**Kick-off: driverless scissor lift platform**

Customers who assemble heavy machines move them between stations by forklift and then crane them to working height. They want one driverless platform with a scissor lift that carries the machine, raises it and holds it while a station is served. We expect to sell 50 a year.

**Load.** 1000 kg, on steel carrier frames 2000 x 1000 mm that bear along their two long sides. The deck matches the frame. The load's centre may lie 300 mm from the middle, lengthwise. Frames are pushed on over either end, so an end edge takes half the weight first.

**Heights.** The transfer tables stand at 600 and 1600 mm. The loaded deck must meet them within 20 mm. A full lift takes at most 25 s, ten times an hour, and the lift must last 100,000 laden lifts.

**Travel.** It drives ahead, sideways and round on the spot, at 0.4 m/s laden on the long runs. It follows the magnetic floor tape and tags already laid, and stops within 25 mm of a mark. Floors are dry, indoor concrete with 3 mm steps at the joints.

**Room.** The goods lifts allow 2300 x 1150 mm over everything and 800 kg empty.

**Power.** 24 V, to suit the site chargers. It works 90 minutes between charges, moving half the time. One person can change the battery.

**Safety.** People share the aisles; ISO 3691-4 applies. The deck must come down with a dead battery, fitters must be able to work under the empty raised deck, and a dead vehicle must be hoistable.

**Cost.** Build cost at most 25,000 dollars.

We build handling equipment: machining, welding, sheet metal, painting and assembly in house. Outside we can call on foundries, forges, plastic and rubber moulders, gear cutters, extruders, electronics assemblers and the usual hydraulic and drive suppliers.

---

**A metre of lift out of 600 mm**

The low table sets the problem. Wheels, chassis, folded scissor and deck must stack inside 600 mm, then open by 1000.

I put the electrics and scanners in a 250 mm cabinet at each end, which leaves about 1490 mm of well for the scissor. A single stage there could have arms of about 1400 mm. With the pivots 223 mm apart in height when lowered and 1223 when raised, those arms would stand at 61 degrees, and the base would shrink to 680 mm under a 2000 mm deck. Two stages of 1180 mm arms go from 5.4 to 31.2 degrees, and the rollers stay 1009 mm from the pivots at the top. I take two stages and pay for the extra joints.

Flat arms are costly to start. The lifted mass is about 1220 kg with the deck and half the frames, so 12.0 kN. A cylinder lying flat and pushing the lower rollers would need 21 times that, 252 kN. Instead two cylinders stand between the lower outer frame and the upper inner frame and open the left knee. Their eyes go from 759 to 971 mm apart while the deck rises 1000. At the bottom the ratio is 7.8, so each cylinder gives 47 kN; at the top it is 3.7.

Electric screws for 47 kN each, with gearboxes and brakes, cost more than two plain cylinders and a stock 24 V power pack, so the cost aim makes the lift hydraulic. A 63 mm bore has 3117 mm², so 47 kN takes 151 bar. The relief valve at 170 bar allows 53 kN. At 12 mm/s the 213 mm of travel takes 18 s and 1.1 kW of oil power, from a 1.5 kW pack.

The arms are 80 x 20 mm steel, laser-cut, welded in pairs and reamed in line. At 50 vehicles a year neither forging dies nor casting patterns pay. The upper inner arms need help: beside the beam that takes the rods they see 5.5 kN m, which is 258 MPa in a bare arm. A 10 mm doubler, 96 mm deep, brings that to 166 MPa. At the lower outer arms' centre bore I estimate 215 MPa centred and 315 with the load 500 mm back. Lifting gear wants 1.5 to yield, and S355, with 345 at this thickness, would leave 1.1. So these two arms are of S690QL, for over 2, though it's dearer to weld; the others are of S355. Pivots are 30 mm ground pins in PTFE-lined bushes. The left knee returns the cylinders' thrust, so it gets a 35 mm shaft in long greased bronze bushes. The track rollers are turned from S355, 2.5 kg heavier in all than acetal, which would creep flat under a load held up for long. With the load 300 mm forward a roller carries 4.9 kN and presses on its track with about 445 MPa; in such a line contact S355 yields from about 540.

A frame pushed on over the rear edge puts 500 kg behind the fixed pivots and tries to lift the deck off its rollers. Folded guards catch the upper rollers, and pegs on the lower arms run under ledges on the chassis rails. The guards see about 190 MPa and the long ribs, working with the deck plate, about 170. Mild steel, with 235, would leave both short of 1.5, so they are of S355, for 1.9 or more. The deck is 5 mm S355 with folded sides on 50 x 30 x 3 tube ribs. Its edge, loaded with 4.7 N/mm at 165 mm from the rib, sees 186 of 355 MPa, a margin of 1.9. A 4 mm plate would save 19 kg but see 290, a margin of 1.2, and stronger steel wouldn't make its welds last longer. Lowered, it rests on four posts, so the oil carries nothing.

**Sideways, on four wheels that must all press**

Two driven wheels and castors can't go sideways without turning first. Four steered wheels can, but need eight motors. Four mecanum wheels need four, so they win on cost, at the price of more rolling loss and a need for good floors.

I allow 3 % rolling resistance: 1715 kg needs 505 N, plus 858 N to accelerate at 0.5 m/s². That is 341 N a wheel, or 45 N m at 132 mm radius. A 400 W servo motor with 1.27 N m through a 70:1 planetary reducer at 90 % gives 80 N m, and twice that at peak; the reducer is rated 110 and 200. With the load 300 mm off centre the heavy wheels carry 5.5 kN each. Two of them climbing a 3 mm step need about 2.9 kN in all, and peak torque gives 4.8.

Width is tight. The wheel's middle lies 420 mm from the centreline and its drive reaches 405 mm inboard, so opposite encoders end 30 mm apart.

The 42CrMo4 axle runs in two 32008 taper roller bearings. At its wheel shoulder, 60 mm from the wheel's middle, the weight gives 332 N m and the rollers' side push at rated torque 80 more. That is 98 MPa before the notch factor, or 151 when a roller touches the floor near its outboard end, 40 mm further out. A 3 mm fillet keeps that factor low. At peak torque the outer bearing carries up to about 22 kN, against a static rating near 70.

Mecanum wheels steer only if all four press on the floor, so a rigid frame won't do. Each drive slides on two 25 mm posts that stand in the wheel's own mid-plane, so the weight on the wheel has, on average, no lever on the sleeves. Two springs give 528 N/mm a wheel. A centred load sinks them 4.6 mm, and the off-centre one 7.2, of 10 mm travel. The 40 x 25 mm cross bars carry each post 135 mm outside the long beam: 2.63 kN there gives 85 MPa, and the wandering contact and peak side push can raise that to about 140, against 225 for mild steel of this thickness.

Each wheel has eight rollers. Their polyurethane treads number 1600 a year, enough to pay for a simple mould. The 400 wheel discs don't pay for a casting die, so they are turned from 6061 slices and milled at 45 degrees.

**Chassis, power and wires**

The chassis top is one folded 3 mm sheet at 287 mm, whose underside clears a fully sprung wheel by 10 mm. Under it run two 60 x 40 x 5 tubes, and the scissor's lugs and tracks stand right over them. The chassis pieces are laser-cut, folded or sawn, then welded: no tooling.

A 24 V, 40 Ah lithium battery of 14 kg slides in through a side door, and charging contacts sit in the opposite flank. Looms run under the chassis top and through grommets in the bulkheads, with slack at each sprung motor. The sensors and safety edges fixed to a cabinet hood end in one plug. One hose loops from the pack to the left cylinder, and a second goes on to the right. The first leaves its elbow level, so it lies flat under the lowered deck. Each cylinder has a hose-burst valve.

Scanners, bumpers and stop buttons at both ends feed two linked safety relays. From 0.5 m/s a one-second ramp takes 0.25 m of the 0.6 m protection field. Whether the rest covers the scanner's error and the response of scanner, relays and drives has to be worked out, then tested.

**Building and servicing it**

The welded chassis gets its posts and springs, then the four wheel modules from below. The power pack follows. The lower outer frame slides its pegs under the ledges; then come the other frames, the cylinders and the deck, shimmed and pinned. Cabinets, battery and door go on last. For service, two props swing in front of the raised arm tips and hold the empty deck. A cable from a red knob opens a valve that lowers it without power.

**Against the brief**

- Load of 1000 kg: arms, deck and chassis pass the sums above. To be tested by overload.
- Half the weight on an end: holds on paper, with 1.9 or more to yield in the roller guards and long ribs.
- Heights: 601 and 1601 mm unladen. An off-centre load lowers the deck's end 9 mm on the springs; frame and edge flex come on top. To be tested.
- Lift time: met by calculation, 18 s of the 25 allowed. Ten lifts an hour run the pump for 3 minutes; how warm it gets is to be tested.
- Life: I estimate 190,000 lifts at the cylinder lugs' weld toes, against 100,000. The deck's rib welds, at up to 186 MPa, and the cross bars' welds, which feel every wheel roller pass, have still to be worked out. To be tested.
- Speed: met ahead, 0.5 m/s where 0.4 is asked. Ahead, sideways and turning are all there, but the scanners don't see the flanks, so it goes sideways and spins only at a creep, with lamp and buzzer on. That could still pin someone against a wall, so moving sideways and round among people is missed. Both flanks need safety edges that stop it; how these pass the wheel arches, the battery door and the charging contacts, and which relay inputs they take, has to be worked out.
- Tape and tags: read by four tape sensors and a tag reader. Stopping within 25 mm: to be tested.
- Steps of 3 mm: met ahead by calculation; sideways, on small rollers, to be tested.
- Room (2300 x 1150 mm): met, 2040 x 1014 mm over bumpers, hinges and charging contacts, or 1050 wide with 25 mm edges on the flanks.
- Mass: 715 kg by the volumes of its parts, which leaves 85 for blinds and added edges; to be weighed.
- 24 V: met, but edges on the flanks stand 17 mm beyond the charging contacts; whether the site chargers still reach these is to be checked. Running time: about 420 W from 960 Wh suggests 2.3 hours; to be tested.
- Battery change: one 14 kg unit and two screws; to be tested with one person.
- ISO 3691-4: missed so far. The scissor is open at the sides: blinds that unhook for service must close them, and a safety edge under the deck's rim must stop the descent. How the blinds fold away under the lowered deck, how the edge fits into the 46 mm between rim and cabinets, and how its lead follows the scissor down has to be worked out. Then the whole vehicle is to be assessed.
- Lowering without power and the service props: provided, to be tested.
- Hoisting: four M16 eye bolts go through the deck into the post caps, at 2.2 kN upright each at most, or 4.3 if only two slings pull. To be tested.
- Cost: not costed; parts and hours have to be added up against the 25,000 dollars before release. Hydraulics, four motors, stock drives and tool-free steelwork serve it; hand-ground edges, the dearer steel, blinds and safety edges work against it.

One more need, holding a raised load while a station is served, isn't shown yet. The check valve shuts the oil in, and the steel track rollers stay below yield, but how far the deck sinks in a long stand as the valves leak is to be tested, and so is track wear.

For the buyer: the model that follows has no flank edges, blinds or rim edge. All of these hold up its release, because someone could be hurt.

design.py (build123d, millimetres) builds the pieces and their assembly, and ends with product, the parts list, where each made piece names the folder of its shop programs. Its other words: bodies: what moves as one, the first standing still; joins: how the copies of a body hold; joints: a tree, each at 0 in the pose drawn; stops: copies that meet at the end of a range; loops: pins that close a linkage; couples: gears, screws, belts and cables; followers: pushed along until they touch; rolls: how it runs on the floor; springs: their two ends; cables: drawn only; order: each copy with the way it comes from, and how far; show: about six seconds of the product at work; along: threaded on before the wire is fixed; carries: the load of its use; yearly: how many are made in a year; spec: the ratings, loads, sizes and flows of such a product; drives: what moves each axis; tools: tool points with their payload. Part 1 of 4:

FILE: design.py
"""Omnidirectional AGV with a two-stage hydraulic scissor lift for 1000 kg."""

import math

from build123d import *


# Chassis
WIDTH = 1000
CHASSIS_L = 1500
CHASSIS_TOP = 287
GROUND_GAP = 25
SHELL_T = 3
BULKHEAD_T = 4
INNER_L = CHASSIS_L - 2 * BULKHEAD_T
ARCH_R, ARCH_TOP = 150, 269
DOOR_W, DOOR_H, DOOR_Z, DOOR_GAP = 510, 188, 162, 1
HINGE_W, HINGE_L, HINGE_T, KNUCKLE_R = 36, 30, 2, 3
HINGE_ZS = (108, 216)
HINGE_HOLES = (11, 9)  # from the pin, from the middle
LATCH_X, LATCH_W, LATCH_H, LATCH_PLUG = 222, 52, 56, 19
SKIRT_SLOT_X, SKIRT_SCREW_Z = 352, 49
BEAM_W, BEAM_H, BEAM_Y, TUBE_WALL = 60, 40, 255, 3
LONG_BEAM_WALL = 5  # the long beams take the wheels' moments from the cross bars
BEAM_UNDER = CHASSIS_TOP - SHELL_T - BEAM_H
BAR_W, BAR_H, BAR_L = 40, 25, 900
BAR_UNDER = BEAM_UNDER - BAR_H
BAY_W, BAY_T, BAY_FLOOR = 560, 2, 74
GUIDE_W, GUIDE_H, GUIDE_LEAD_W, GUIDE_LEAD_L = 40, 20, 10, 25
RAIL_W, RAIL_H, RAIL_Y = 30, 50, 355
POST_TOP, POST_CAP_T = 586, 16
EYE_THREAD, EYE_HOLE = 16, 20  # to hoist or tow the vehicle, DIN 580 M16 eye bolts go through the lowered deck into the post caps
SIDE_POST_X = -435
END_POST, END_POST_X, END_POST_Y = 30, 687, 150
SIDE_POSTS, END_POSTS = ([Pos(x, -y, 0), Pos(x, y, 0)] for x, y in ((SIDE_POST_X, RAIL_Y), (END_POST_X, END_POST_Y)))
BEARER_L, BEARER_W, BEARER_T = 474, 80, 12  # carries the end posts from beam to beam
TRACK_W, TRACK_T, TRACK_L, TRACK_X = 30, 8, 280, 565
LOWER_TRACK_Y, UPPER_TRACK_Y = 253, 280
HOLDDOWN_L, HOLDDOWN_W, HOLDDOWN_T, HOLDDOWN_X, HOLDDOWN_Z = 250, 30, 12, 580, 313  # a ledge on each rail, over the lower arm's peg
HOLDDOWN_Y = RAIL_Y - (RAIL_W + HOLDDOWN_W) / 2
PROP_X, PROP_L, PROP_TAIL, PROP_T, PROP_SWING = 680, 175, 50, 12, 15  # service props for the empty deck
PROP_HUB, PROP_NOSE, PROP_LAND, PROP_HOLE = 13, 8, 15, 12.2
PROP_PIN_D, PROP_PIN_L, PROP_PIN_HEAD, PROP_THREAD, PROP_THREAD_L, PROP_WASHER_T = 12, 16, 18, 10, 16, 4.5  # ISO 7379
VENT_D = 4  # lets the air out of welded tubes
LOOM_Z, GROMMET_D, GROMMET_BORE = 262, 40, 32
GROMMET_YS = (-150, -50, 50, 150)
WELL_GROMMET, RELEASE_GROMMET = (-620, -40), (-640, GROMMET_YS[3])
SIDE_TAPE_HOLE, READER_HOLE, END_TAPE_HOLE_Y = (235, -470), (0, 90), 125
LEAD_HOLE_D, LEAD_BORE = 20, 14
BAY_HOLES = (SIDE_TAPE_HOLE, -Vector(SIDE_TAPE_HOLE), READER_HOLE)
TAPE_PITCH, READER_PITCH, CHARGER_PITCH, CHARGER_Z = 100, 90, 140, 160
CHARGER_W, CHARGER_H, CHARGER_DEEP, CHARGER_FLANGE = 116, 66, 20, 4

# End cabinets; x runs outward from the bulkhead
CABINET_L, CABINET_TOP, CABINET_T, CORNER = 250, 475, 2, 35
SLOT_X, SLOT_Z0, SLOT_Z1 = 180, 108, 152
SLOT_BACK_X, SHELF_X = 168, 160
SCANNER_X, SCANNER_D, SCANNER_W, SCANNER_BODY, SCANNER_HEAD, SCANNER_PITCH = 206, 70, 80, 51, 44, 100  # an 80 x 80 x 95 safety scanner
DISPLAY_W, DISPLAY_H = 40, 22  # window for the scanner's display
NOSE_T, NOSE_L, NOSE_TOP, NOSE_TONGUE_W, NOSE_GAP = 3, 205, 60, 600, 3
NOSE_NUT_D, NOSE_NUT_L = 7.1, NOSE_T + NOSE_GAP  # self-clinching standoffs bridge the gap to the wrap
COVER_SCREW_X, COVER_SCREW_Z = 140, 35
COVER_HOLE, TOP_SCREW_HOLE = 7, 5.5  # wide, to take up the scatter of two weldments
TOP_HOLE_X, TOP_HOLE_Y, TOP_HOLE_D = 220, 450, 8
TOP_SCREW_Y, TOP_SCREW_Z = 250, 390
DRAIN_X, DRAIN_Z = 178, 44
PLATE_HOLES = (135, 218, 84, 52)  # x, z and pitches of the four small holes in one side
EDGE_W, CORNER_EDGE_H, BUMPER_H = 25, 25, 20
CORNER_EDGE_L, CORNER_EDGE_Z, CORNER_EDGE_SCREWS = 296, 312, (-120, 120)
BUMPER_L, BUMPER_Z, BUMPER_SCREWS, BUMPER_LEAD = 900, 52, (-400, -130, 130, 400), -330
CORNER_HOLES_Z, CORNER_SCREWS_Z, CORNER_PITCH, EDGE_STOP_Z = 79, 45, 20, 467  # on each corner: two holes, two screws, and a screw over the safety edge
SMALL_HOLE = 4  # the open holes in the corners and in one side
INFRARED_Y, INFRARED_Z, INFRARED_D = 250, 86, 18
INFRARED_HOLE = INFRARED_D + 0.4
RECESS_W, RECESS_H, RECESS_DEEP, PANEL_Z = 700, 250, 45, 310  # buttons and key stay behind the end face
PANEL_W, PANEL_H, OPENING_W, OPENING_H = 670, 236, 600, 180
PANEL_SCREWS = [(y, z) for y in (-320, 0, 320) for z in (-105, 105)]
PANEL_X = CABINET_L - RECESS_DEEP + CABINET_T
BUTTON_HOLE = 22.3
STOP_AT, START_AT, LAMP_AT, BUZZER_AT, KEY_AT = (200, -35), (200, 45), (-200, 45), (-250, 45), (-200, -35)
AERIAL_AT, AERIAL_DEEP = (0, 70), 16
KNOB_AT, KNOB_DEEP = KEY_AT, 35  # on the rear panel, a pull knob lowers the deck without power
SCREEN_W, SCREEN_H, SCREEN_PITCH = 132, 80, 150
NOSE_TAPE_X = 130
STUD_D, STUD_L = 16, 15
GEAR_W, GEAR_H, GEAR_Z, GEAR_T = 860, 262, 241, 4  # electrical plates
STUDS = [(y, z) for y in (-410, 410) for z in (-115, 115)]
BOARD_W, BOARD_H, BOARD_T, BOARD_AT, STANDOFF_L = 160, 100, 1.6, (-110, -66), 10
BOARD_HOLES = [(i * x, j * y) for x, y in ((75, 45), (28, 27)) for i in (-1, 1) for j in (-1, 1)]
BOARD_HOLE_D, BOARD_CORNER = 3.2, 3
BOARD_PLUGS = [*[(19 * k, y) for y in (38, -38) for k in range(-3, 4)], (-66, 0)]
# Switchgear: width, height, depth, terminals in a row, rows; each has an ear with one screw at either side
DRIVER, CONTACTOR, FUSE, RELAY = (140, 100, 42, 8, 1), (56, 80, 62, 3, 1), (70, 36, 34, 3, 1), (90, 68, 70, 6, 2)
BUS, CONVERTER, RADIO, SOCKET = (120, 50, 40, 8, 1), (234, 88, 40, 4, 1), (90, 70, 28, 2, 1), (70, 56, 24, 3, 1)
FUSE_BLOCK = (70, 56, 34, 3, 2)
HOOD_PLUG, HOOD_PLUG_Y, HOOD_PLUG_NOSE = (64, 28, 36), 10, 12
EAR, TERMINAL, TERMINAL_DEEP = 8, 10, 5
DRIVERS_AT = [(-320, 14), (320, 14)]
SOCKET_AT, RELAY_AT, BUS_AT, FUSE_AT, FUSE_BLOCK_AT = (-240, 98), (-120, 92), (30, 92), (160, 92), (264, 98)  # this row lies behind the panel's opening
CONTACTOR_AT, CONVERTER_AT, RADIO_AT = (50, -70), (125, -82), (-320, -88)

# Scissor; in an arm's frame x runs along it from its left pivot and y stands square to it
ARM_L, ARM_H, ARM_T, ARM_TAPER = 1180, 80, 20, 70
FIXED_END_R, ROLLER_END_R = 30, 25
KNEE_DROP = 18  # a lower arm hangs this much below its knee pin
LOWER_KNEE = [(ARM_TAPER, ARM_H / 2 - KNEE_DROP), (32, 31), (-13, 31), (-31, 13), (-31, -20), (20, -ARM_H / 2 - KNEE_DROP)]
UPPER_KNEE = [(20, ARM_H / 2), (-32, 22), (-32, -16), (-8, -ARM_H / 2)]
THRUST_KNEE = [(20, ARM_H / 2), (-16, ARM_H / 2), (-37, 17), (-37, -17), (-16, -ARM_H / 2)]  # round the boss of the left knee
OUTER_Y, INNER_Y = 280, 255.5
PIVOT_X, LUG_H, LUG_T, LUG_BASE = -531, 43, 10, 90
PIVOT_Z = CHASSIS_TOP + LUG_H
PIN_D, PIN_FIT, PIN_NOSE, PULLER_THREAD = 30, 0.05, 12, 16
LUG_BORE = 30.25  # lugs are drilled loose and welded on a mandrel
BUSH_OD, BUSH_FLANGE_D, BUSH_FLANGE, END_PLAY = 34, 42, 2, 0.5
BUSH_PRESS = 0.06  # a composite bush is this much larger than its H7 seat
KNEE_D, KNEE_BUSH_OD, KNEE_FLANGE_D, KNEE_BUSH_L, KNEE_SHIM_D = 35, 39, 47, 24, 45
# The left knee returns the cylinders' thrust, 43 kN a side. It acts outboard of the boss, so the outer bush bears up to 55 kN: 33 MPa on greased bronze
BOSS_BUSH_L, BOSS_FLANGE_D, GREASE_GAP, GREASE_THREAD = 48, 43, 10, 6  # ISO 4379 F 35 x 39 x 50, two a side, with grease between them
BOSS_D, BOSS_L, BOSS_BEVEL, BOSS_HOLE = 55, 2 * BOSS_BUSH_L + GREASE_GAP, 3, 55.4
SHIM_T = 2  # DIN 988 rings, picked from 0 to 4 to suit the welded frames
FLANGE_GAP, FREE_GAP = BUSH_FLANGE + SHIM_T + END_PLAY, SHIM_T + END_PLAY
PEG_AT, PEG_D, PEG_L, PEG_LOBE_R = (ARM_L + 8, -24), 12, 60, 12  # it keeps the lower roller from lifting
DOWEL_PRESS, DOWEL_UNDER = 0.012, 0.02  # an m6 pin in the hole of an undersize reamer
PEG_BORE = PEG_D - DOWEL_UNDER
KEEPER_T, KEEPER_W, KEEPER_L, KEEPER_EDGE = 5, 20, 60, 10
KEEPER_SCREWS = [(22, -20), (22, 20)]
ARM_KEEPER_W, ARM_KEEPER_END = 30, 66
ARM_KEEPER_SCREWS = [(28, 0), (56, 0)]  # on the line of an arm's pivots, clear of its loaded edges
KEEPER_SLOT, KEEPER_ROOT = KEEPER_T + 0.6, 0.5
FLAT_RUN_IN = 4  # a knee shaft's open flat starts this far inside the arm, so the frame may be 3 narrower or wider
PIVOT_GRIP = 2 * LUG_T + ARM_T + FLANGE_GAP + FREE_GAP
KNEE_GRIP = 2 * OUTER_Y + ARM_T
INNER_SPAN, OUTER_SPAN = 2 * INNER_Y - ARM_T, 2 * OUTER_Y - ARM_T
KNEE_TUBE_D, KNEE_TUBE_WALL = 48, 4
LIFT_BEAM_W, LIFT_BEAM_H, LOWER_BEAM_WALL, UPPER_BEAM_WALL, TIE_WALL = 100, 60, 8, 8, 4  # walls
DOUBLER_T, DOUBLER_XS, DOUBLER_TIP = 10, (60, 360, 470), 30
DOUBLER_H = ARM_H + 16
HANGER_AT = (1015, -26)  # a screw shuts this M8 hole; it is for a lifting eye
LOWER_BEAM_AT, UPPER_BEAM_AT = (1090, 0), (130, 5)
LOWER_TIE_AT, UPPER_TIE_AT = (110, 15), (1060, -10)
KNEE_PLATE_W, KNEE_PLATE_T, KNEE_PLATE_AT = 90, 6, (1070, 34)
TRACK_ROLLER_D, TRACK_ROLLER_W, TRACK_ROLLER_HUB, TRACK_BOSS_D, TRACK_CHAMFER = 70, 28, 29.4, 36, 1
ROLLER_PIN_D, ROLLER_PIN_FIT, ROLLER_BUSH_OD, ROLLER_BUSH_L = 20, 0.04, 23, 25
TRACK_ROLLER_BORE = ROLLER_BUSH_OD
ROLLER_ROOM, FORK_T, FORK_SADDLE = 30, 8, 3
ROLLER_PIN_HEAD_D, ROLLER_PIN_HEAD_T = 28, 4
CLIP_GROOVE, CLIP_T = (19, 1.3, 4), 1.2  # DIN 471 for a 20 mm shaft: the groove's diameter and width, and the pin's nose beyond it
E_GROOVE, E_CLIP_T, E_CLIP_D, E_CLIP_MOUTH = (15, 1.55, 3), 1.5, 29, 12.6  # DIN 6799 15, which comes off sideways beside the deck's rib
ROLLER_WASHER_T = 1
LOWER_GRIP = FORK_T + ROLLER_ROOM + ARM_T + 0.8
UPPER_GRIP = ARM_T + ROLLER_ROOM + ROLLER_WASHER_T + 0.4
TILT_PITCH = 50

# Deck
DECK_L, DECK_H, DECK_T = 2000, 80, 5
DECK_HIGH, DECK_LOW = 1601, 601  # unladen; a load sinks the springs
RIB_Y, CROSS_RIB_XS = 320, (-740, 60, 722)
PAD, PAD_T = 40, DECK_LOW - DECK_T - POST_TOP
GUARD_L, GUARD_X, GUARD_W, GUARD_H, GUARD_T = 260, 570, 69, 60, 4
GUARD_DROP = TRACK_T + TRACK_ROLLER_D + 1 + GUARD_T


def arm_angle(deck_top):
    """Slope of the arms, in degrees, with the deck at that height."""
    return math.degrees(math.asin((deck_top - DECK_T - LUG_H - PIVOT_Z) / (2 * ARM_L)))


SLOPE, LOW_SLOPE = arm_angle(DECK_HIGH), arm_angle(DECK_LOW)
STAGE = ARM_L * math.sin(math.radians(SLOPE))

# Cylinders and power pack
CYLINDER_Y, BORE, ROD_D, BARREL_D, BARREL_END = 145, 63, 35, 75, 675
CLOSED, STROKE, EYE_D, EYE_W, EYE_NECK, PORT_X = 755, 220, 60, 40, 34, 130
BARREL_EYE, ROD_EYE = (1000, -15), (268, 61)
CYLINDER_LUG_T = 12
BARREL_SADDLE = 12  # a barrel lug reaches this far round its beam's lower corner
CYLINDER_GRIP = 2 * CYLINDER_LUG_T + EYE_W + 2 * END_PLAY
PACK_X, PACK_AXIS, PACK_PITCH, PACK_PAD_T = -182, 80, 150, 10
MANIFOLD_T, MANIFOLD_W, MANIFOLD_H, VALVE_Y = 44, 110, 152, 28
ELBOW_Z, ELBOW_L = 170, 22
BURST_W, BURST_H, NIPPLE_Z, NIPPLE_REACH = 30, 32, 18, 28
NIPPLE_D, NIPPLE_THREAD, HOSE_END_L = 14, 10, 33  # M14 x 1.5 with a 24 degree cone, ISO 8434-1
STARTER_Y, STARTER_Z, STARTER_R, STUD_REACH, STUD_PITCH = -62, 137, 27, 84, 24
MOTOR_POST = (-16, 78)  # across and along the pump motor
GAUGE_Z, GAUGE_L, GAUGE_THREAD = 100, 50, 13.16  # pressure sensor, G1/4
RELEASE_Z, RELEASE_L, RELEASE_THREAD, RELEASE_DEEP = 50, 40, 19.05, 28  # release valve, in a 3/4-16 UNF cavity
PUMP_BOX, PUMP_BOX_AT = (100, 104, 58, 6, 2), Pos(-630, -160) * Rot(0, 0, 90)
DUCT, DUCT_AT, DUCT_PITCH = (100, 40, 40), (-460, -40), 70
LIMIT_L, LIMIT_W, LIMIT_T, LIMIT_PITCH = 50, 25, 10, 36
RAISED_AT = (465, -305)  # this switch lies under the near peg at the top of the lift
LOWERED_AT, SWITCH_PAD_H = (340, -OUTER_Y), 15  # the near outer arm comes down over this one
WELL_HOLES = [*[PUMP_BOX_AT * Pos(side * (PUMP_BOX[0] / 2 + EAR), 0) for side in (-1, 1)], *[Pos(DUCT_AT) * Pos(side * DUCT_PITCH / 2, 0) for side in (-1, 1)]]
LIMIT_HOLES = [Pos(RAISED_AT) * Pos(side * LIMIT_PITCH / 2, 0) for side in (-1, 1)]


def eye_distance(slope):
    """From the barrel's eye to the rod's, with the arms at that slope."""
    return (Vector(BARREL_EYE).rotate(Axis.Z, -slope) - Vector(ROD_EYE).rotate(Axis.Z, slope)).length


RETRACT = eye_distance(SLOPE) - eye_distance(LOW_SLOPE)

# Mecanum wheels; z runs along the axle, inboard from the wheel's middle
WHEEL_R, WHEEL_X, WHEEL_Y, WHEEL_PHASE = 132, 553, 420, 15
ROLLERS, ROLLER_R, ROLLER_END, TREAD_L = 8, 29, 21.6, 118
ROLLER_CIRCLE = WHEEL_R - ROLLER_R
CORE_D, CORE_L, CORE_BORE, THRUST_T = 30, 118.6, 17, 1.5
RACE_D, NEEDLE_OD, NEEDLE_L, NEEDLE_SEAT = 16, 22, 20, 20.5  # HK1620-2RS
NEEDLE_BORE, RACE_FIT = NEEDLE_OD - 0.03, 0.005  # R6 and h5
SPINDLE_D, SPINDLE_HOLE, SPINDLE_TIP, SPINDLE_THREAD = 8, 8.2, 84, 14
ROLLER_SEAT, NUT_SEAT, NUT_POCKET_D = 61, 73, 22
ROLLER_POCKETS = [(60, 52), (50, ROLLER_SEAT)]  # width and floor of the two steps of a roller's seat
DOWEL_D, DOWEL_L, DOWEL_X, DOWEL_IN, DOWEL_HOLE = 6, 16, 37, 10, 6.1  # they clock the discs to the hub
DOWEL_BORE = DOWEL_D - DOWEL_UNDER
DISC_R, DISC_IN, DISC_OUT, WEB_IN, WEB_OUT = 124, 36, 64, 52, 60
DISH_R, DISH_FLOOR_R, DISC_POCKET_R = 84, 76, 72
HUB_D, SPIGOT_D, SPIGOT_FIT, HUB_NOSE, HUB_PCD = 102, 60, 0.08, 68.5, 86
CAP_D, CAP_T, CAP_PCD, CAP_THREAD = 80, 6, 24, 12
CAP_SCREWS = [(0, 0), *[(p.position.X, p.position.Y) for p in PolarLocations(CAP_PCD / 2, 4, 45)]]

# Wheel drives
SEAT_D, SEAT_FIT, COLLAR_D, JOURNAL_D, STUB_D = 35, 0.05, 50, 40, 25
AXLE_START, COLLAR_END, THREAD_START, THREAD_END, AXLE_END = 1 - HUB_NOSE, 82, 138, 151, 192
SEAT_FILLET, CONE_FILLET = 3, 1  # the wheel's shoulder endures 225 MPa of rotating bending, and sees 120 to 180; the bearing's corner allows 1
HUB_LEAD = SEAT_FILLET + 0.5
WHEEL_KEY, WHEEL_KEY_Z = (10, 8, 50, 5), 0  # DIN 6885: width, height, length, depth in the shaft
STUB_KEY, STUB_KEY_Z = (8, 7, 32, 4), 172
MOTOR_SHAFT_D, MOTOR_KEY, MOTOR_KEY_Z = 14, (5, 5, 20, 3), 252
BEARING_OD, BEARING_T, BEARING_CUP, BEARING_GAP = 68, 19, 14.5, 20  # 32008
CUP_BORE, CONE_SEAT = BEARING_OD - 0.04, JOURNAL_D + 0.025  # N7 and m6
OUTER_CUP = COLLAR_END + BEARING_T
INNER_CUP = OUTER_CUP + BEARING_GAP
SEAL_OD, SEAL_W, SHOULDER_D = 72, 8, 60
CARRIER_Z, CARRIER_T, CARRIER_L, CARRIER_H = 72, 12, 344, 124
HOUSING_D, PILOT_D, PILOT_FIT, HOUSING_END, HOUSING_PCD = 116, 84, 0.04, 160, 100
REDUCER_SPIGOT, REDUCER_RECESS, REDUCER_END, RATIO = 80, 4, 270, 70
MOTOR_SQUARE, MOTOR_PCD, MOTOR_END, BRAKE_END, ENCODER_END = 60, 70, 355, 385, 405
POWER_PLUG_Z, SIGNAL_PLUG_Z, PLUG_TOP = 330, 395, 48

# Suspension
GUIDE_X, GUIDE_D, GUIDE_FIT, GUIDE_BUSH_OD, GUIDE_BUSH_L = 160, 25, 0.08, 28, 25
GUIDE_PILOT, GUIDE_PILOT_FIT = 8, 0.02  # a post stands in a seat of its cross bar; all eight are bored from one datum, as are a carrier's two sleeves
BAR_XS = [end * WHEEL_X + way * GUIDE_X for end in (-1, 1) for way in (-1, 1)]
SLEEVE_D, SLEEVE_L, SLEEVE_Z, SLEEVE_LEAD, WEB_H, WEB_Z = 44, 80, 53, 1, 60, 101
BUMP = 10  # unladen, the springs just hold the carriers on their lower stops
GUIDE_L, GUIDE_THREAD_D, GUIDE_THREAD_L, GUIDE_FLATS = BAR_UNDER + GUIDE_PILOT - SLEEVE_Z, 20, BAR_H - GUIDE_PILOT, 22
SPANNER_Z, SPANNER_W, STOP_THREAD = -28, 14, 25
SPRING_OD, SPRING_WIRE, SPRING_COILS, SPRING_L, SPRING_FREE = 46, 9, 5, BAR_UNDER - SLEEVE_Z - SLEEVE_L, 88.8
BUFFER_Y = WHEEL_Y - CARRIER_Z - CARRIER_T / 2
BUFFER_H = BAR_UNDER - WHEEL_R - CARRIER_H / 2 - BUMP

# Battery
BATTERY_W, BATTERY_L, BATTERY_H, BATTERY_Y = 330, 250, 160, -430
BATTERY_GUIDE_X = (BATTERY_W + GUIDE_W) / 2 + 1
BATTERY_SCREW_X = BATTERY_GUIDE_X + GUIDE_LEAD_W / 2

PITCH = {3: 0.5, 4: 0.7, 5: 0.8, 6: 1, 8: 1.25, 10: 1.5, 12: 1.75, 16: 2}
CLEAR = {3: 3.4, 4: 4.5, 5: 5.5, 6: 6.6, 8: 9, 10: 11}
CLINCH_HOLE = {4: 5.4, 5: 6.4}  # for self-clinching nuts
LEAD_IN, FINE_PITCH, KEY_PLAY = 0.5, 1.5, 0.3
EDGE_BREAK = 0.4  # cut edges that a hand meets are broken by this much before coating
SINK = 2.24  # head of an ISO 10642 screw, in diameters
UP = (Align.CENTER, Align.CENTER, Align.MIN)
DOWN = (Align.CENTER, Align.CENTER, Align.MAX)
FLIP = Rot(180, 0, 0)


# Shared features


def turned(*outline):
    """The solid that an outline of (radius, z) sweeps about Z."""
    with BuildPart() as part:
        with BuildSketch(Plane.XZ):
            Polygon(*outline, align=None)
        revolve(axis=Axis.Z)
    return part.part


def ring(outer, inner, length, start=0):
    return turned((inner / 2, start), (outer / 2, start), (outer / 2, start + length), (inner / 2, start + length))


def tapped_hole(size, depth):
    """The room of a blind tapped hole, down from z = 0, with its deeper core hole."""
    core, drilled = (size - PITCH[size]) / 2, depth + 3 * PITCH[size]
    return turned((0, 0), (size / 2, 0), (size / 2, -depth), (core, -depth), (core, -drilled), (0, -drilled - 0.6 * core))


def bent_section(plane, outside, t):
    """Section of a sheet whose outer face follows these corners anticlockwise; the inner radius is t."""
    points = [Vector(p) for p in outside]
    inward = [(b - a).normalized().rotate(Axis.Z, 90) for a, b in zip(points, points[1:])]
    inside = [p + (m + n) * (t / (1 + m.dot(n))) for p, m, n in zip(points, inward[:1] + inward, inward + inward[-1:])]
    with BuildSketch(plane) as section:
        with BuildLine():
            FilletPolyline(*points, radius=2 * t)
            FilletPolyline(*inside, radius=t)
            Line(points[0], inside[0])
            Line(points[-1], inside[-1])
        make_face()
    return section.sketch


def tangent(centre, radius, point, side):
    """Where a line from point touches the circle; side 1 lies anticlockwise of the point."""
    reach = Vector(point) - Vector(centre)
    touch = Vector(centre) + reach.normalized().rotate(Axis.Z, side * math.degrees(math.acos(radius / reach.length))) * radius
    return touch.X, touch.Y


def pair(pitch, at=(0, 0)):
    return [(at[0] - pitch / 2, at[1]), (at[0] + pitch / 2, at[1])]


def ears(size, at=(0, 0)):
    """The two screw holes of a piece of switchgear."""
    return pair(size[0] + 2 * EAR, at)


def terminals(size):
    """Its terminals, from left to right: the lower row, then the upper."""
    w, h, _, count, rows = size
    return [((n - (count - 1) / 2) * (w - 16) / count, edge * (h / 2 - 8)) for edge in (-1, 1)[:rows] for n in range(count)]


def pin_bore(d, thickness):
    """The room of a bore through a plate that lies about z = 0, with a lead-in on its upper face."""
    top = thickness / 2
    return turned((0, -top), (d / 2, -top), (d / 2, top - LEAD_IN), (d / 2 + LEAD_IN, top), (0, top))


def keyway(size, shaft_d, z):
    """The room of a key in a shaft along Z; it opens toward +X."""
    width, height, length, depth = size
    with BuildPart() as room:
        with BuildSketch(Plane.YZ.offset(shaft_d / 2 - depth)):
            with Locations((0, z)):
                SlotOverall(length, width, rotation=90)
        extrude(amount=height)
    return room.part


def box_tube(w, h, wall, length, vents=()):
    """Rectangular tube along X, w across Y and h across Z, with small holes in its underside."""
    with BuildPart() as tube:
        with BuildSketch(Plane.YZ):
            RectangleRounded(w, h, 2 * wall)
            RectangleRounded(w - 2 * wall, h - 2 * wall, wall, mode=Mode.SUBTRACT)
        extrude(amount=length / 2, both=True)
        for x in vents:
            with Locations((x, 0, 0)):
                Cylinder(VENT_D / 2, h, align=DOWN, mode=Mode.SUBTRACT)
    return tube.part


def flat_plate(w, h, t, corner):
    with BuildPart() as plate:
        with BuildSketch():
            RectangleRounded(w, h, corner)
        extrude(amount=t)
    return plate.part


# Chassis


def make_chassis_shell():
    half = WIDTH / 2
    with BuildPart() as shell:
        outside = [(half, GROUND_GAP), (half, CHASSIS_TOP), (-half, CHASSIS_TOP), (-half, GROUND_GAP)]
        extrude(bent_section(Plane.YZ, outside, SHELL_T), amount=INNER_L / 2, both=True)
        with BuildSketch(Plane.XZ):  # both skirts
            with Locations(*pair(2 * WHEEL_X, (0, ARCH_TOP - ARCH_R))):
                Circle(ARCH_R)
                Rectangle(2 * ARCH_R, ARCH_TOP, align=(Align.CENTER, Align.MAX))
            with Locations(*pair(2 * SKIRT_SLOT_X, (0, SKIRT_SCREW_Z))):
                SlotOverall(16, 7)
            with Locations(*pair(TAPE_PITCH, (0, SKIRT_SCREW_Z))):
                Circle(CLEAR[5] / 2)
        extrude(amount=half, both=True, mode=Mode.SUBTRACT)
        with BuildSketch(Plane.XZ.offset(half)):  # battery doorway, tapped for the hinges
            with Locations((0, DOOR_Z)):
                RectangleRounded(DOOR_W, DOOR_H, 4)
            with Locations(*hinge_holes(-1)):
                Circle(3 / 2)
        extrude(amount=-SHELL_T, mode=Mode.SUBTRACT)
        with BuildSketch(Plane.XZ.offset(-half)):  # window for the charging contacts
            with Locations((0, CHARGER_Z)):
                RectangleRounded(CHARGER_W + 1, CHARGER_H + 1, 3)
            with Locations(*pair(CHARGER_PITCH, (0, CHARGER_Z))):
                Circle(CLINCH_HOLE[5] / 2)
        extrude(amount=SHELL_T, mode=Mode.SUBTRACT)
        with BuildSketch(Plane.XY.offset(CHASSIS_TOP)):  # floor of the well
            with Locations(WELL_GROMMET, RELEASE_GROMMET):
                Circle(GROMMET_D / 2)
            with Locations(*[(PACK_X, side * PACK_PITCH / 2) for side in (-1, 1)]):
                Circle(CLEAR[10] / 2)
            with Locations(*WELL_HOLES, *LIMIT_HOLES):
                Circle(CLINCH_HOLE[4] / 2)
        extrude(amount=-SHELL_T, mode=Mode.SUBTRACT)
    return shell.part


def hinge_holes(side):
    """(x, z) of the hinge screws in the skirt (-1) or the door (1)."""
    return [(-DOOR_W / 2 + side * HINGE_HOLES[0], z + way * HINGE_HOLES[1]) for z in HINGE_ZS for way in (-1, 1)]


def make_long_beam():
    return box_tube(BEAM_W, BEAM_H, LONG_BEAM_WALL, INNER_L, vents=[0])


def make_cross_bar():
    with BuildPart() as bar:
        Box(BAR_L, BAR_W, BAR_H, align=UP)
        with Locations(*pair(2 * WHEEL_Y)):
            Hole(GUIDE_THREAD_D / 2)  # M20 x 1.5 for the guide posts
            Cylinder(GUIDE_D / 2, GUIDE_PILOT, align=UP, mode=Mode.SUBTRACT)
            Cone(GUIDE_D / 2 + LEAD_IN, GUIDE_D / 2, LEAD_IN, align=UP, mode=Mode.SUBTRACT)
        with Locations(*pair(2 * BUFFER_Y)):
            Hole(8 / 2)  # M8 for the buffers
    return bar.part


def make_bulkhead():
    with BuildPart() as wall:
        with BuildSketch():
            Polygon((-WIDTH / 2, GROUND_GAP), (WIDTH / 2, GROUND_GAP), (WIDTH / 2, CABINET_TOP), (-WIDTH / 2, CABINET_TOP), align=None)
            with Locations(*[(y, LOOM_Z) for y in GROMMET_YS]):
                Circle(GROMMET_D / 2, mode=Mode.SUBTRACT)
            with Locations(*pair(2 * TOP_SCREW_Y, (0, TOP_SCREW_Z))):
                Circle(4 / 2, mode=Mode.SUBTRACT)
        extrude(amount=BULKHEAD_T)
    return wall.part


def make_battery_bay():
    half, under = BAY_W / 2, BAY_FLOOR - BAY_T
    with BuildPart() as bay:
        outside = [(-half, BEAM_UNDER), (-half, under), (half, under), (half, BEAM_UNDER)]
        extrude(bent_section(Plane.XZ, outside, BAY_T), amount=WIDTH / 2 - SHELL_T, both=True)
        with Locations(*pair(READER_PITCH)):
            Hole(CLINCH_HOLE[4] / 2, BEAM_UNDER)
        with Locations(*BAY_HOLES):
            Hole(LEAD_HOLE_D / 2, BEAM_UNDER)  # leads of the side tape sensors and the tag reader
    return bay.part


def make_battery_guide():
    """Its front lies on y = 0, and the battery toward -X."""
    half = GUIDE_W / 2
    with BuildPart() as guide:
        with BuildSketch():
            Polygon((GUIDE_LEAD_W - half, 0), (half, 0), (half, BATTERY_L), (-half, BATTERY_L), (-half, GUIDE_LEAD_L), align=None)
        extrude(amount=GUIDE_H / 2, both=True)
        with Locations(Pos(GUIDE_LEAD_W / 2, 0) * Rot(90, 0, 0)):
            add(tapped_hole(8, 18), mode=Mode.SUBTRACT)
    return guide.part


def make_nose_floor():
    half = INSIDE_HALF - NOSE_GAP
    with BuildPart() as floor:
        outside = [(half, GROUND_GAP), (half, NOSE_TOP), (-half, NOSE_TOP), (-half, GROUND_GAP)]
        extrude(bent_section(Plane.YZ, outside, NOSE_T), amount=CABINET_L - CABINET_T - NOSE_GAP)
        with BuildSketch(Plane.YZ.offset(NOSE_L)):  # cut back to a tongue that backs the bumper
            Rectangle(WIDTH, 3 * NOSE_TOP)
            Rectangle(NOSE_TONGUE_W, 3 * NOSE_TOP, mode=Mode.SUBTRACT)
        extrude(amount=CABINET_L, mode=Mode.SUBTRACT)
        with Locations(Plane.XZ):
            with Locations((COVER_SCREW_X, COVER_SCREW_Z)):
                Hole(NOSE_NUT_D / 2, half)
        with Locations((CABINET_L, 0, NOSE_TOP)):  # the scanner hangs in this notch
            Box(2 * (CABINET_L - SHELF_X), SCANNER_W + 10, NOSE_T, align=DOWN, mode=Mode.SUBTRACT)
        with Locations(*[(NOSE_TAPE_X, side * TAPE_PITCH / 2) for side in (-1, 1)]):
            Hole(CLEAR[5] / 2, NOSE_TOP)
        with Locations((NOSE_TAPE_X, END_TAPE_HOLE_Y)):
            Hole(LEAD_HOLE_D / 2, NOSE_TOP)  # lead of the tape sensor
    return floor.part


def make_plate_stud():
    with BuildPart() as stud:
        Cylinder(STUD_D / 2, STUD_L, align=UP)
        Hole(6 / 2)
    return stud.part


def make_pack_pad():
    with BuildPart() as pad:
        add(flat_plate(PACK_PITCH + 50, 60, PACK_PAD_T, 5))
        with Locations(*pair(PACK_PITCH)):
            Hole(10 / 2)
    return pad.part


def make_well_rail():
    return box_tube(RAIL_H, RAIL_W, TUBE_WALL, INNER_L, vents=[0])


def make_holddown():
    with BuildPart() as ledge:
        Box(HOLDDOWN_L, HOLDDOWN_W, HOLDDOWN_T, align=UP)
        with Locations((PROP_X - HOLDDOWN_X, 0)):
            Hole(PROP_THREAD / 2)
    return ledge.part


def make_service_prop():
    """It lies along its rail, which is toward +Y. A push on the tail swings the nose in front of the raised arm's tip;
    the arm then bears past centre, presses the tail on the rail and traps the nose."""
    rail, slant = HOLDDOWN_W / 2, math.tan(math.radians(PROP_SWING))
    nose = [(rail * slant + PROP_LAND - PROP_L, rail), (rail * slant - PROP_L, rail), (-PROP_NOSE * slant - PROP_L, -PROP_NOSE)]
    tail = [Vector(corner).rotate(Axis.Z, -PROP_SWING) for corner in ((PROP_TAIL, 0), (PROP_TAIL, rail), (PROP_TAIL - PROP_LAND, rail))]
    with BuildPart() as prop:
        with BuildSketch():
            Polygon(*nose, (0, -PROP_HUB), *[(corner.X, corner.Y) for corner in tail], (0, PROP_HUB), align=None)
            Circle(PROP_HOLE / 2, mode=Mode.SUBTRACT)
        extrude(amount=PROP_T / 2, both=True)
    return prop.part


def make_switch_pad():
    with BuildPart() as pad:
        Box(LIMIT_L, LIMIT_W, SWITCH_PAD_H, align=UP)
        with Locations(*pair(LIMIT_PITCH)):
            Hole(4 / 2)
    return pad.part


SIDE_POST_L = POST_TOP - POST_CAP_T - CHASSIS_TOP - RAIL_H
END_POST_L = POST_TOP - POST_CAP_T - CHASSIS_TOP - BEARER_T


def make_side_post():
    return box_tube(RAIL_W, RAIL_H, TUBE_WALL, SIDE_POST_L, vents=[20 - SIDE_POST_L / 2])


def make_end_post():
    return box_tube(END_POST, END_POST, TUBE_WALL, END_POST_L, vents=[20 - END_POST_L / 2])


def make_post_bearer():
    with BuildPart() as bearer:
        Box(BEARER_L, BEARER_W, BEARER_T, align=UP)
    return bearer.part


def post_cap(w, h):
    with BuildPart() as cap:
        add(flat_plate(w, h, POST_CAP_T, 2 * TUBE_WALL))
        Hole(EYE_THREAD / 2)
    return cap.part


def make_side_post_cap():
    return post_cap(RAIL_H, RAIL_W)


def make_end_post_cap():
    return post_cap(END_POST, END_POST)


def make_roller_track():
    with BuildPart() as track:
        Box(TRACK_L, TRACK_W, TRACK_T, align=UP)
    return track.part


def make_pivot_lug():
    """The pin lies on Z; the foot is LUG_H along +X."""
    foot = [(LUG_H - 14, -LUG_BASE / 2), (LUG_H, -LUG_BASE / 2), (LUG_H, LUG_BASE / 2), (LUG_H - 14, LUG_BASE / 2)]
    with BuildPart() as lug:
        with BuildSketch():
            Polygon(tangent((0, 0), FIXED_END_R, foot[0], -1), *foot, tangent((0, 0), FIXED_END_R, foot[-1], 1), align=None)
            Circle(FIXED_END_R)
        extrude(amount=LUG_T / 2, both=True)
        add(pin_bore(LUG_BORE, LUG_T), mode=Mode.SUBTRACT)
        with Locations(*KEEPER_SCREWS):
            Hole(6 / 2)
    return lug.part


def make_battery_door():
    with BuildPart() as door:
        with BuildSketch():
            with Locations((0, DOOR_Z)):
                RectangleRounded(DOOR_W - 2 * DOOR_GAP, DOOR_H - 2 * DOOR_GAP, 3)
            with Locations((LATCH_X, DOOR_Z)):
                RectangleRounded(LATCH_W + 0.4, LATCH_H + 0.4, 2, mode=Mode.SUBTRACT)
            with Locations(*hinge_holes(1)):
                Circle(3 / 2, mode=Mode.SUBTRACT)
        extrude(amount=-SHELL_T)
    return door.part


# Cabinets

CORNER_FACES = [Pos(CABINET_L - CORNER / 2, side * (WIDTH - CORNER) / 2, CORNER_EDGE_Z) * Rot(0, 0, side * 45) * Rot(0, 90, 0) for side in (-1, 1)]
END_FACE = Pos(CABINET_L, 0, 0) * Plane.YZ.location
CORNER_HOLES, CORNER_SCREWS = ([(CORNER_EDGE_Z - z, side * CORNER_PITCH / 2) for side in (-1, 1)] for z in (CORNER_HOLES_Z, CORNER_SCREWS_Z))
CORNER_SCREWS += [(CORNER_EDGE_Z - EDGE_STOP_Z, 0)]


def cabinet_wrap(plate_holes):
    """Sides, corners and end of a cabinet, folded from one sheet."""
    half, height = WIDTH / 2, CABINET_TOP - GROUND_GAP
    outside = [(0, -half), (CABINET_L - CORNER, -half), (CABINET_L, CORNER - half), (CABINET_L, half - CORNER), (CABINET_L - CORNER, half), (0, half)]
    with BuildPart() as wrap:
        extrude(bent_section(Plane.XY.offset(GROUND_GAP), outside, CABINET_T), amount=height, dir=(0, 0, 1))
        with BuildSketch(Plane.XZ):
            with Locations((SLOT_X, SLOT_Z0)):
                Rectangle(CABINET_L, SLOT_Z1 - SLOT_Z0, align=Align.MIN)  # the scanner looks out here
            with Locations((DRAIN_X, DRAIN_Z)):
                SlotOverall(32, 7)
            with Locations((COVER_SCREW_X, COVER_SCREW_Z)):
                Circle(COVER_HOLE / 2)
        extrude(amount=half, both=True, mode=Mode.SUBTRACT)
        with BuildSketch(Plane(END_FACE)):
            with Locations((0, PANEL_Z)):
                RectangleRounded(RECESS_W, RECESS_H, 3)
            with Locations(*[(y, BUMPER_Z) for y in BUMPER_SCREWS]):
                Circle(CLEAR[4] / 2)
            with Locations((BUMPER_LEAD, BUMPER_Z)):
                Circle(8 / 2)
            with Locations(*pair(2 * INFRARED_Y, (0, INFRARED_Z))):
                Circle(INFRARED_HOLE / 2)
            with Locations((0, INFRARED_Z)):
                RectangleRounded(DISPLAY_W, DISPLAY_H, 2)
            Rectangle(CABINET_T, 2 * SLOT_Z0)  # the band under the slot is folded in two halves that meet at a seam
        extrude(amount=-CABINET_T, mode=Mode.SUBTRACT)
        for face in CORNER_FACES:
            with BuildSketch(Plane(face)):
                with Locations(*[(x, 0) for x in CORNER_EDGE_SCREWS]):
                    Circle(CLEAR[4] / 2)
                Circle(8 / 2)  # lead of the safety edge
                with Locations(*CORNER_HOLES):
                    Circle(SMALL_HOLE / 2)
                with Locations(*CORNER_SCREWS):
                    Circle(CLINCH_HOLE[5] / 2)
            extrude(amount=-CABINET_T, mode=Mode.SUBTRACT)
        if plate_holes:
            with BuildSketch(Plane.XZ.offset(half)):
                with Locations(PLATE_HOLES[:2]):
                    with GridLocations(*PLATE_HOLES[2:], 2, 2):
                        Circle(SMALL_HOLE / 2)
            extrude(amount=-CABINET_T, mode=Mode.SUBTRACT)
    return wrap.part


def make_front_wrap():
    return cabinet_wrap(True)


def make_rear_wrap():
    return cabinet_wrap(False)


INSIDE_HALF, INSIDE_END = WIDTH / 2 - CABINET_T - 0.2, CABINET_L - CABINET_T - 0.2


def cabinet_plan(start):
    """The room inside a wrap, seen from above, from x = start to its end."""
    cut = CORNER - 1
    with BuildSketch() as plan:
        Polygon((start, -INSIDE_HALF), (INSIDE_END - cut, -INSIDE_HALF), (INSIDE_END, cut - INSIDE_HALF),
                (INSIDE_END, INSIDE_HALF - cut), (INSIDE_END - cut, INSIDE_HALF), (start, INSIDE_HALF), align=None)
        fillet(plan.vertices().filter_by_position(Axis.X, start + 1, CABINET_L), CABINET_T)
    return plan.sketch


def make_cabinet_top():
    with BuildPart() as top:
        extrude(cabinet_plan(20), amount=-CABINET_T)
        flange = [(20, 0), (0, 0), (0, TOP_SCREW_Z - 12 - CABINET_TOP)]
        extrude(bent_section(Plane.XZ, flange, CABINET_T), amount=INSIDE_HALF, both=True)
        with BuildSketch(Plane.YZ):
            with Locations(*pair(2 * TOP_SCREW_Y, (0, TOP_SCREW_Z - CABINET_TOP))):
                Circle(TOP_SCREW_HOLE / 2)
        extrude(amount=CABINET_T, mode=Mode.SUBTRACT)
        with Locations(*[(TOP_HOLE_X, side * TOP_HOLE_Y) for side in (-1, 1)]):
            Hole(TOP_HOLE_D / 2)
    return top.part


def make_slot_roof():
    with BuildPart() as roof:
        extrude(cabinet_plan(SHELF_X), amount=CABINET_T)
    return roof.part


def make_slot_sill():
    with BuildPart() as sill:
        extrude(cabinet_plan(SHELF_X), amount=CABINET_T)
        with Locations((SCANNER_X, 0)):
            Hole(SCANNER_D / 2 + 0.5)
        with Locations(*[(SCANNER_X, side * SCANNER_PITCH / 2) for side in (-1, 1)]):
            Hole(CLINCH_HOLE[4] / 2)
    return sill.part


def make_slot_back():
    return flat_plate(2 * INSIDE_HALF, SLOT_Z1 - SLOT_Z0, CABINET_T, 1)


def make_panel_recess():
    """A shallow pan behind the end face; its floor's front lies on z = 0."""
    t, rim = CABINET_T, RECESS_DEEP - CABINET_T
    with BuildPart() as pan:
        for plane, across, along in ((Plane.XZ, RECESS_W, RECESS_H), (Plane.YZ, RECESS_H, RECESS_W)):
            half = across / 2 + t
            extrude(bent_section(plane, [(-half, rim), (-half, -t), (half, -t), (half, rim)], t), amount=along / 2 - t, both=True)
        with BuildSketch():
            RectangleRounded(OPENING_W, OPENING_H, 8)
            with Locations(*PANEL_SCREWS):
                Circle(CLINCH_HOLE[4] / 2)
        extrude(amount=-t, mode=Mode.SUBTRACT)
    return pan.part


def control_panel(buttons, screen):
    with BuildPart() as panel:
        with BuildSketch():
            RectangleRounded(PANEL_W, PANEL_H, 5)
            with Locations(*PANEL_SCREWS, *(pair(SCREEN_PITCH) if screen else [])):
                Circle(CLEAR[4] / 2, mode=Mode.SUBTRACT)
            with Locations(*buttons):
                Circle(BUTTON_HOLE / 2, mode=Mode.SUBTRACT)
            if screen:
                RectangleRounded(SCREEN_W + 1, SCREEN_H + 1, 2, mode=Mode.SUBTRACT)
            else:
                with GridLocations(0, 12, 1, 6):  # cooling slots
                    SlotOverall(SCREEN_W, 5, mode=Mode.SUBTRACT)
        extrude(amount=-CABINET_T)
    return panel.part


def make_front_panel():
    return control_panel([STOP_AT, START_AT, LAMP_AT, BUZZER_AT, KEY_AT], True)


def make_rear_panel():
    return control_panel([STOP_AT, START_AT, LAMP_AT, BUZZER_AT, AERIAL_AT, KNOB_AT], False)


END_GEAR = [*[(DRIVER, at) for at in DRIVERS_AT], (BUS, BUS_AT), (FUSE, FUSE_AT), (FUSE_BLOCK, FUSE_BLOCK_AT), (RELAY, RELAY_AT), (SOCKET, SOCKET_AT)]
FRONT_GEAR = [*END_GEAR, (CONTACTOR, CONTACTOR_AT)]
REAR_GEAR = [*END_GEAR, (CONVERTER, CONVERTER_AT), (RADIO, RADIO_AT)]


def gear_plate(gear):
    with BuildPart() as plate:
        with BuildSketch():
            RectangleRounded(GEAR_W, GEAR_H, 6)
            with Locations((0, LOOM_Z - GEAR_Z)):
                RectangleRounded(360, 48, 12, mode=Mode.SUBTRACT)  # the looms come through here
            with Locations(*STUDS):
                Circle(CLEAR[6] / 2, mode=Mode.SUBTRACT)
            with Locations(*[hole for size, at in gear for hole in ears(size, at)]):
                Circle(4 / 2, mode=Mode.SUBTRACT)
            with Locations(BOARD_AT):
                with Locations(*BOARD_HOLES):
                    Circle(3 / 2, mode=Mode.SUBTRACT)
        extrude(amount=-GEAR_T)
    return plate.part


def make_front_gear_plate():
    return gear_plate(FRONT_GEAR)


def make_rear_gear_plate():
    return gear_plate(REAR_GEAR)


def make_controller_board():
    with BuildPart() as board:
        add(flat_plate(BOARD_W, BOARD_H, BOARD_T, BOARD_CORNER))
        with Locations(*BOARD_HOLES):
            Hole(BOARD_HOLE_D / 2)
    return board.part


# Scissor


def scissor_arm(ends, bores, keepers, peg=False):
    """A flat arm with three pivots. An end tapers to a radius, or is a knee given by its corners; keepers lists (pivot, way)."""
    upper, lower = (ARM_TAPER, ARM_H / 2), (ARM_TAPER, -ARM_H / 2)
    left, right = [end if isinstance(end, list) else [upper, tangent((0, 0), end, upper, 1), tangent((0, 0), end, lower, -1), lower] for end in ends]
    with BuildPart() as arm:
        with BuildSketch():
            Polygon(*left, *[(ARM_L - x, y) for x, y in reversed(right)], align=None)
            for x, end in zip((0, ARM_L), ends):
                if not isinstance(end, list):
                    with Locations((x, 0)):
                        Circle(end)
            if peg:
                SlotArc(Edge.make_line((ARM_L, 0), PEG_AT), 2 * PEG_LOBE_R)
        extrude(amount=ARM_T / 2, both=True)
        for at, bore in [*zip(((0, 0), (ARM_L / 2, 0), (ARM_L, 0)), bores), *[(PEG_AT, PEG_BORE)] * peg]:
            with Locations(Pos(at), Pos(at) * FLIP):  # a lead-in on both faces, so that the arm fits either side
                add(pin_bore(bore, ARM_T), mode=Mode.SUBTRACT)
        for x, way in keepers:
            with Locations(*[(x + way * u, v) for u, v in ARM_KEEPER_SCREWS]):
                Hole(6 / 2)
        if ends[1] == ROLLER_END_R:  # a set screw in the tip stops the roller's pin turning
            with Locations(Pos(ARM_L, 0) * Rot(0, 90, 0)):
                Cylinder(6 / 2, ROLLER_END_R + 1, align=UP, mode=Mode.SUBTRACT)
    return arm.part


def make_lower_inner_arm():
    return scissor_arm((FIXED_END_R, LOWER_KNEE), (BUSH_OD, BUSH_OD, KNEE_BUSH_OD), [])

def make_lower_outer_arm():
    with BuildPart() as arm:
        add(scissor_arm((LOWER_KNEE, ROLLER_END_R), (KNEE_D, PIN_D, ROLLER_PIN_D), [(0, 1), (ARM_L / 2, -1)], peg=True))
        with Locations(HANGER_AT):
            Hole(8 / 2)
    return arm.part


def make_upper_inner_arm():
    with BuildPart() as arm:
        add(scissor_arm((THRUST_KNEE, ROLLER_END_R), (KNEE_BUSH_OD, BUSH_OD, ROLLER_PIN_D), []))
        Hole(BOSS_HOLE / 2)
    return arm.part


def make_upper_outer_arm():
    return scissor_arm((FIXED_END_R, UPPER_KNEE), (BUSH_OD, PIN_D, KNEE_D), [(ARM_L / 2, -1), (ARM_L, -1)])


def make_arm_doubler():
    """Thickens an upper inner arm from its knee to where the lift beam's bending has died down."""
    start, taper, end = DOUBLER_XS
    edge = [(start, DOUBLER_H / 2), (taper, DOUBLER_H / 2), (end, DOUBLER_TIP / 2)]
    with BuildPart() as doubler:
        with BuildSketch():
            Polygon(*THRUST_KNEE[1:], *[(x, -y) for x, y in edge], *reversed(edge), align=None)
            Circle(BOSS_HOLE / 2, mode=Mode.SUBTRACT)
        extrude(amount=DOUBLER_T / 2, both=True)
    return doubler.part


GREASE_PORT = Pos(-BOSS_D / 2, 0, -BOSS_L / 2) * Rot(0, -90, 0)  # it faces out of the knee


def make_knee_boss():
    """Its outer end, on z = 0, lies flush with the arm and is bevelled for the weld."""
    with BuildPart() as boss:
        Cylinder(BOSS_D / 2, BOSS_L, align=DOWN)
        chamfer(boss.edges().sort_by(Axis.Z)[-1], BOSS_BEVEL)
        Hole(KNEE_BUSH_OD / 2)
        chamfer(boss.edges().filter_by(GeomType.CIRCLE).group_by(SortBy.RADIUS)[0], LEAD_IN)
        with Locations(GREASE_PORT):
            Cylinder(GREASE_THREAD / 2, BOSS_D / 2, mode=Mode.SUBTRACT)
    return boss.part


def make_lower_lift_beam():
    return box_tube(LIFT_BEAM_H, LIFT_BEAM_W, LOWER_BEAM_WALL, OUTER_SPAN, vents=[0])


def make_upper_lift_beam():
    return box_tube(LIFT_BEAM_H, LIFT_BEAM_W, UPPER_BEAM_WALL, INNER_SPAN - 2 * DOUBLER_T, vents=[0])


def make_cross_tie():
    """Its two M4 holes vent it, and take the inclinometer on the lower frame."""
    return box_tube(BEAM_W, BEAM_H, TIE_WALL, INNER_SPAN, vents=[-TILT_PITCH / 2, TILT_PITCH / 2])


def make_knee_tube():
    with BuildPart() as tube:
        Cylinder(KNEE_TUBE_D / 2, INNER_SPAN)
        Hole(KNEE_TUBE_D / 2 - KNEE_TUBE_WALL)
    return tube.part


def make_knee_plate():
    with BuildPart() as plate:
        Box(OUTER_SPAN, KNEE_PLATE_T, KNEE_PLATE_W)
    return plate.part


def cylinder_lug(eye, radius, saddle, way):
    """A lug round an eye at the origin. Its saddle, in the arm's frame, runs anticlockwise over the beam; the keeper lies toward way."""
    saddle = [(x - eye[0], y - eye[1]) for x, y in saddle]
    with BuildPart() as lug:
        with BuildSketch():
            Polygon(tangent((0, 0), radius, saddle[0], -1), *saddle, tangent((0, 0), radius, saddle[-1], 1), align=None)
            Circle(radius)
        extrude(amount=CYLINDER_LUG_T / 2, both=True)
        add(pin_bore(LUG_BORE, CYLINDER_LUG_T), mode=Mode.SUBTRACT)
        with Locations(*[(way * u, v) for u, v in KEEPER_SCREWS]):
            Hole(6 / 2)
    return lug.part


def make_barrel_lug():
    """It follows the beam's round corners, so that the cylinder's thrust enters the beam's lower wall."""
    face, top = LOWER_BEAM_AT[0] - LIFT_BEAM_W / 2, LOWER_BEAM_AT[1] + LIFT_BEAM_H / 2
    toe, back = face + BARREL_SADDLE, face + LIFT_BEAM_W - 2 * LOWER_BEAM_WALL
    with BuildPart() as lug:
        add(cylinder_lug(BARREL_EYE, 31, [(toe, -top - 14), (toe, 0), (back, 0), (back, top + 14), (face - 10, top + 14)], 1))
        with BuildSketch():
            with Locations(Vector(LOWER_BEAM_AT) - Vector(BARREL_EYE)):
                RectangleRounded(LIFT_BEAM_W, LIFT_BEAM_H, 2 * LOWER_BEAM_WALL)
        extrude(amount=CYLINDER_LUG_T / 2, both=True, mode=Mode.SUBTRACT)
    return lug.part


def make_rod_lug():
    face, top = UPPER_BEAM_AT[0] + LIFT_BEAM_W / 2, UPPER_BEAM_AT[1] + LIFT_BEAM_H / 2
    back = face - LIFT_BEAM_W + 2 * UPPER_BEAM_WALL
    return cylinder_lug(ROD_EYE, 40, [(back, top + 49), (back, top), (face, top), (face, top - LIFT_BEAM_H + 2 * UPPER_BEAM_WALL)], -1)


def make_roller_fork():
    """It tapers from the full depth of the lift beam, whose corners it saddles."""
    beam, radius = LOWER_BEAM_AT[0] - ARM_L, TRACK_BOSS_D / 2
    foot = [(beam + LIFT_BEAM_W / 2 - FORK_SADDLE, side * LIFT_BEAM_H / 2) for side in (1, -1)]
    with BuildPart() as fork:
        with BuildSketch():
            Polygon(tangent((0, 0), radius, foot[0], -1), *foot, tangent((0, 0), radius, foot[1], 1), align=None)
            Circle(radius)
            with Locations((beam, 0)):
                RectangleRounded(LIFT_BEAM_W, LIFT_BEAM_H, 2 * LOWER_BEAM_WALL, mode=Mode.SUBTRACT)
        extrude(amount=FORK_T / 2, both=True)
        add(pin_bore(ROLLER_PIN_D, FORK_T), mode=Mode.SUBTRACT)
    return fork.part


def locked_pin(d, grip, through=False):
    """A ground pin that runs grip down from z = 0; its keeper enters the slot above that, from +X.
    A short pin has an M8 thread for a puller. A through shaft ends in an open flat, on which a second keeper only stops it turning."""
    with BuildPart() as pin:
        with Locations((0, 0, PIN_NOSE)):
            Cylinder((d - PIN_FIT) / 2, grip + PIN_NOSE * (1 + through), align=DOWN)
        chamfer(pin.edges().filter_by(GeomType.CIRCLE), 1)
        with BuildSketch(Plane.XZ):
            with Locations((KEEPER_EDGE, KEEPER_T / 2)):
                RectangleRounded(d, KEEPER_SLOT, KEEPER_ROOT, align=(Align.MIN, Align.CENTER))
            if through:
                with Locations((KEEPER_EDGE, FLAT_RUN_IN - grip)):
                    RectangleRounded(d, d, KEEPER_ROOT, align=(Align.MIN, Align.MAX))
        extrude(amount=d, both=True, mode=Mode.SUBTRACT)
        if not through:
            with Locations((0, 0, PIN_NOSE)):
                add(tapped_hole(8, PULLER_THREAD), mode=Mode.SUBTRACT)
    return pin.part


def make_pivot_pin():
    return locked_pin(PIN_D, PIVOT_GRIP)


def make_cylinder_pin():
    return locked_pin(PIN_D, CYLINDER_GRIP)


def make_knee_shaft():
    return locked_pin(KNEE_D, KNEE_GRIP, through=True)


def keeper_plate(reach, across, screws):
    with BuildPart() as keeper:
        with BuildSketch():
            with Locations((KEEPER_EDGE + 0.2, 0)):
                RectangleRounded(reach, across, 3, align=(Align.MIN, Align.CENTER))
        extrude(amount=KEEPER_T)
        with Locations(*screws):
            Hole(CLEAR[6] / 2)
    return keeper.part


def make_keeper():
    return keeper_plate(KEEPER_W + 2, KEEPER_L, KEEPER_SCREWS)


def make_arm_keeper():
    return keeper_plate(ARM_KEEPER_END - KEEPER_EDGE, ARM_KEEPER_W, ARM_KEEPER_SCREWS)


def roller_pin(grip, groove):
    floor_d, width, nose = groove
    with BuildPart() as pin:
        Cylinder(ROLLER_PIN_HEAD_D / 2, ROLLER_PIN_HEAD_T, align=DOWN)
        Cylinder((ROLLER_PIN_D - ROLLER_PIN_FIT) / 2, grip + width + nose, align=UP)
        ends = pin.edges().filter_by(GeomType.CIRCLE).sort_by(Axis.Z)
        chamfer([ends[0], ends[-1]], 1)
        add(ring(ROLLER_PIN_HEAD_D, floor_d, width, grip), mode=Mode.SUBTRACT)
    return pin.part


def make_lower_roller_pin():
    return roller_pin(LOWER_GRIP, CLIP_GROOVE)


def make_upper_roller_pin():
    return roller_pin(UPPER_GRIP, E_GROOVE)


def make_track_roller():
    with BuildPart() as roller:
        Cylinder(TRACK_ROLLER_D / 2, TRACK_ROLLER_W)
        chamfer(roller.edges().filter_by(GeomType.CIRCLE), TRACK_CHAMFER)
        Cylinder(TRACK_BOSS_D / 2, TRACK_ROLLER_HUB)
        Hole(TRACK_ROLLER_BORE / 2)
        chamfer(roller.edges().filter_by(GeomType.CIRCLE).group_by(SortBy.RADIUS)[0], LEAD_IN)
    return roller.part


# Deck; its underside lies on z = 0


def make_deck_plate():
    half, edge = WIDTH / 2, DECK_T - DECK_H
    with BuildPart() as plate:
        extrude(bent_section(Plane.YZ, [(half, edge), (half, DECK_T), (-half, DECK_T), (-half, edge)], DECK_T), amount=DECK_L / 2, both=True)
        with Locations(*SIDE_POSTS, *END_POSTS):
            Hole(EYE_HOLE / 2, DECK_T)
    return plate.part


def make_deck_end():
    with BuildPart() as end:
        with BuildSketch() as face:
            Rectangle(WIDTH - 2 * DECK_T - 0.4, DECK_H - DECK_T, align=(Align.CENTER, Align.MAX))
            fillet(face.vertices().group_by(Axis.Y)[-1], DECK_T + 0.5)
        extrude(amount=-DECK_T)
    return end.part


LONG_RIB_L, CROSS_RIB_L = DECK_L - 2 * DECK_T, 2 * RIB_Y - RAIL_W


def make_long_rib():
    return box_tube(RAIL_W, RAIL_H, TUBE_WALL, LONG_RIB_L, vents=[0])


def make_cross_rib():
    return box_tube(RAIL_W, RAIL_H, TUBE_WALL, CROSS_RIB_L, vents=[0])


def make_deck_pad():
    with BuildPart() as pad:
        add(flat_plate(PAD, PAD, PAD_T, 5))
        Hole(EYE_HOLE / 2)
    return pad.part
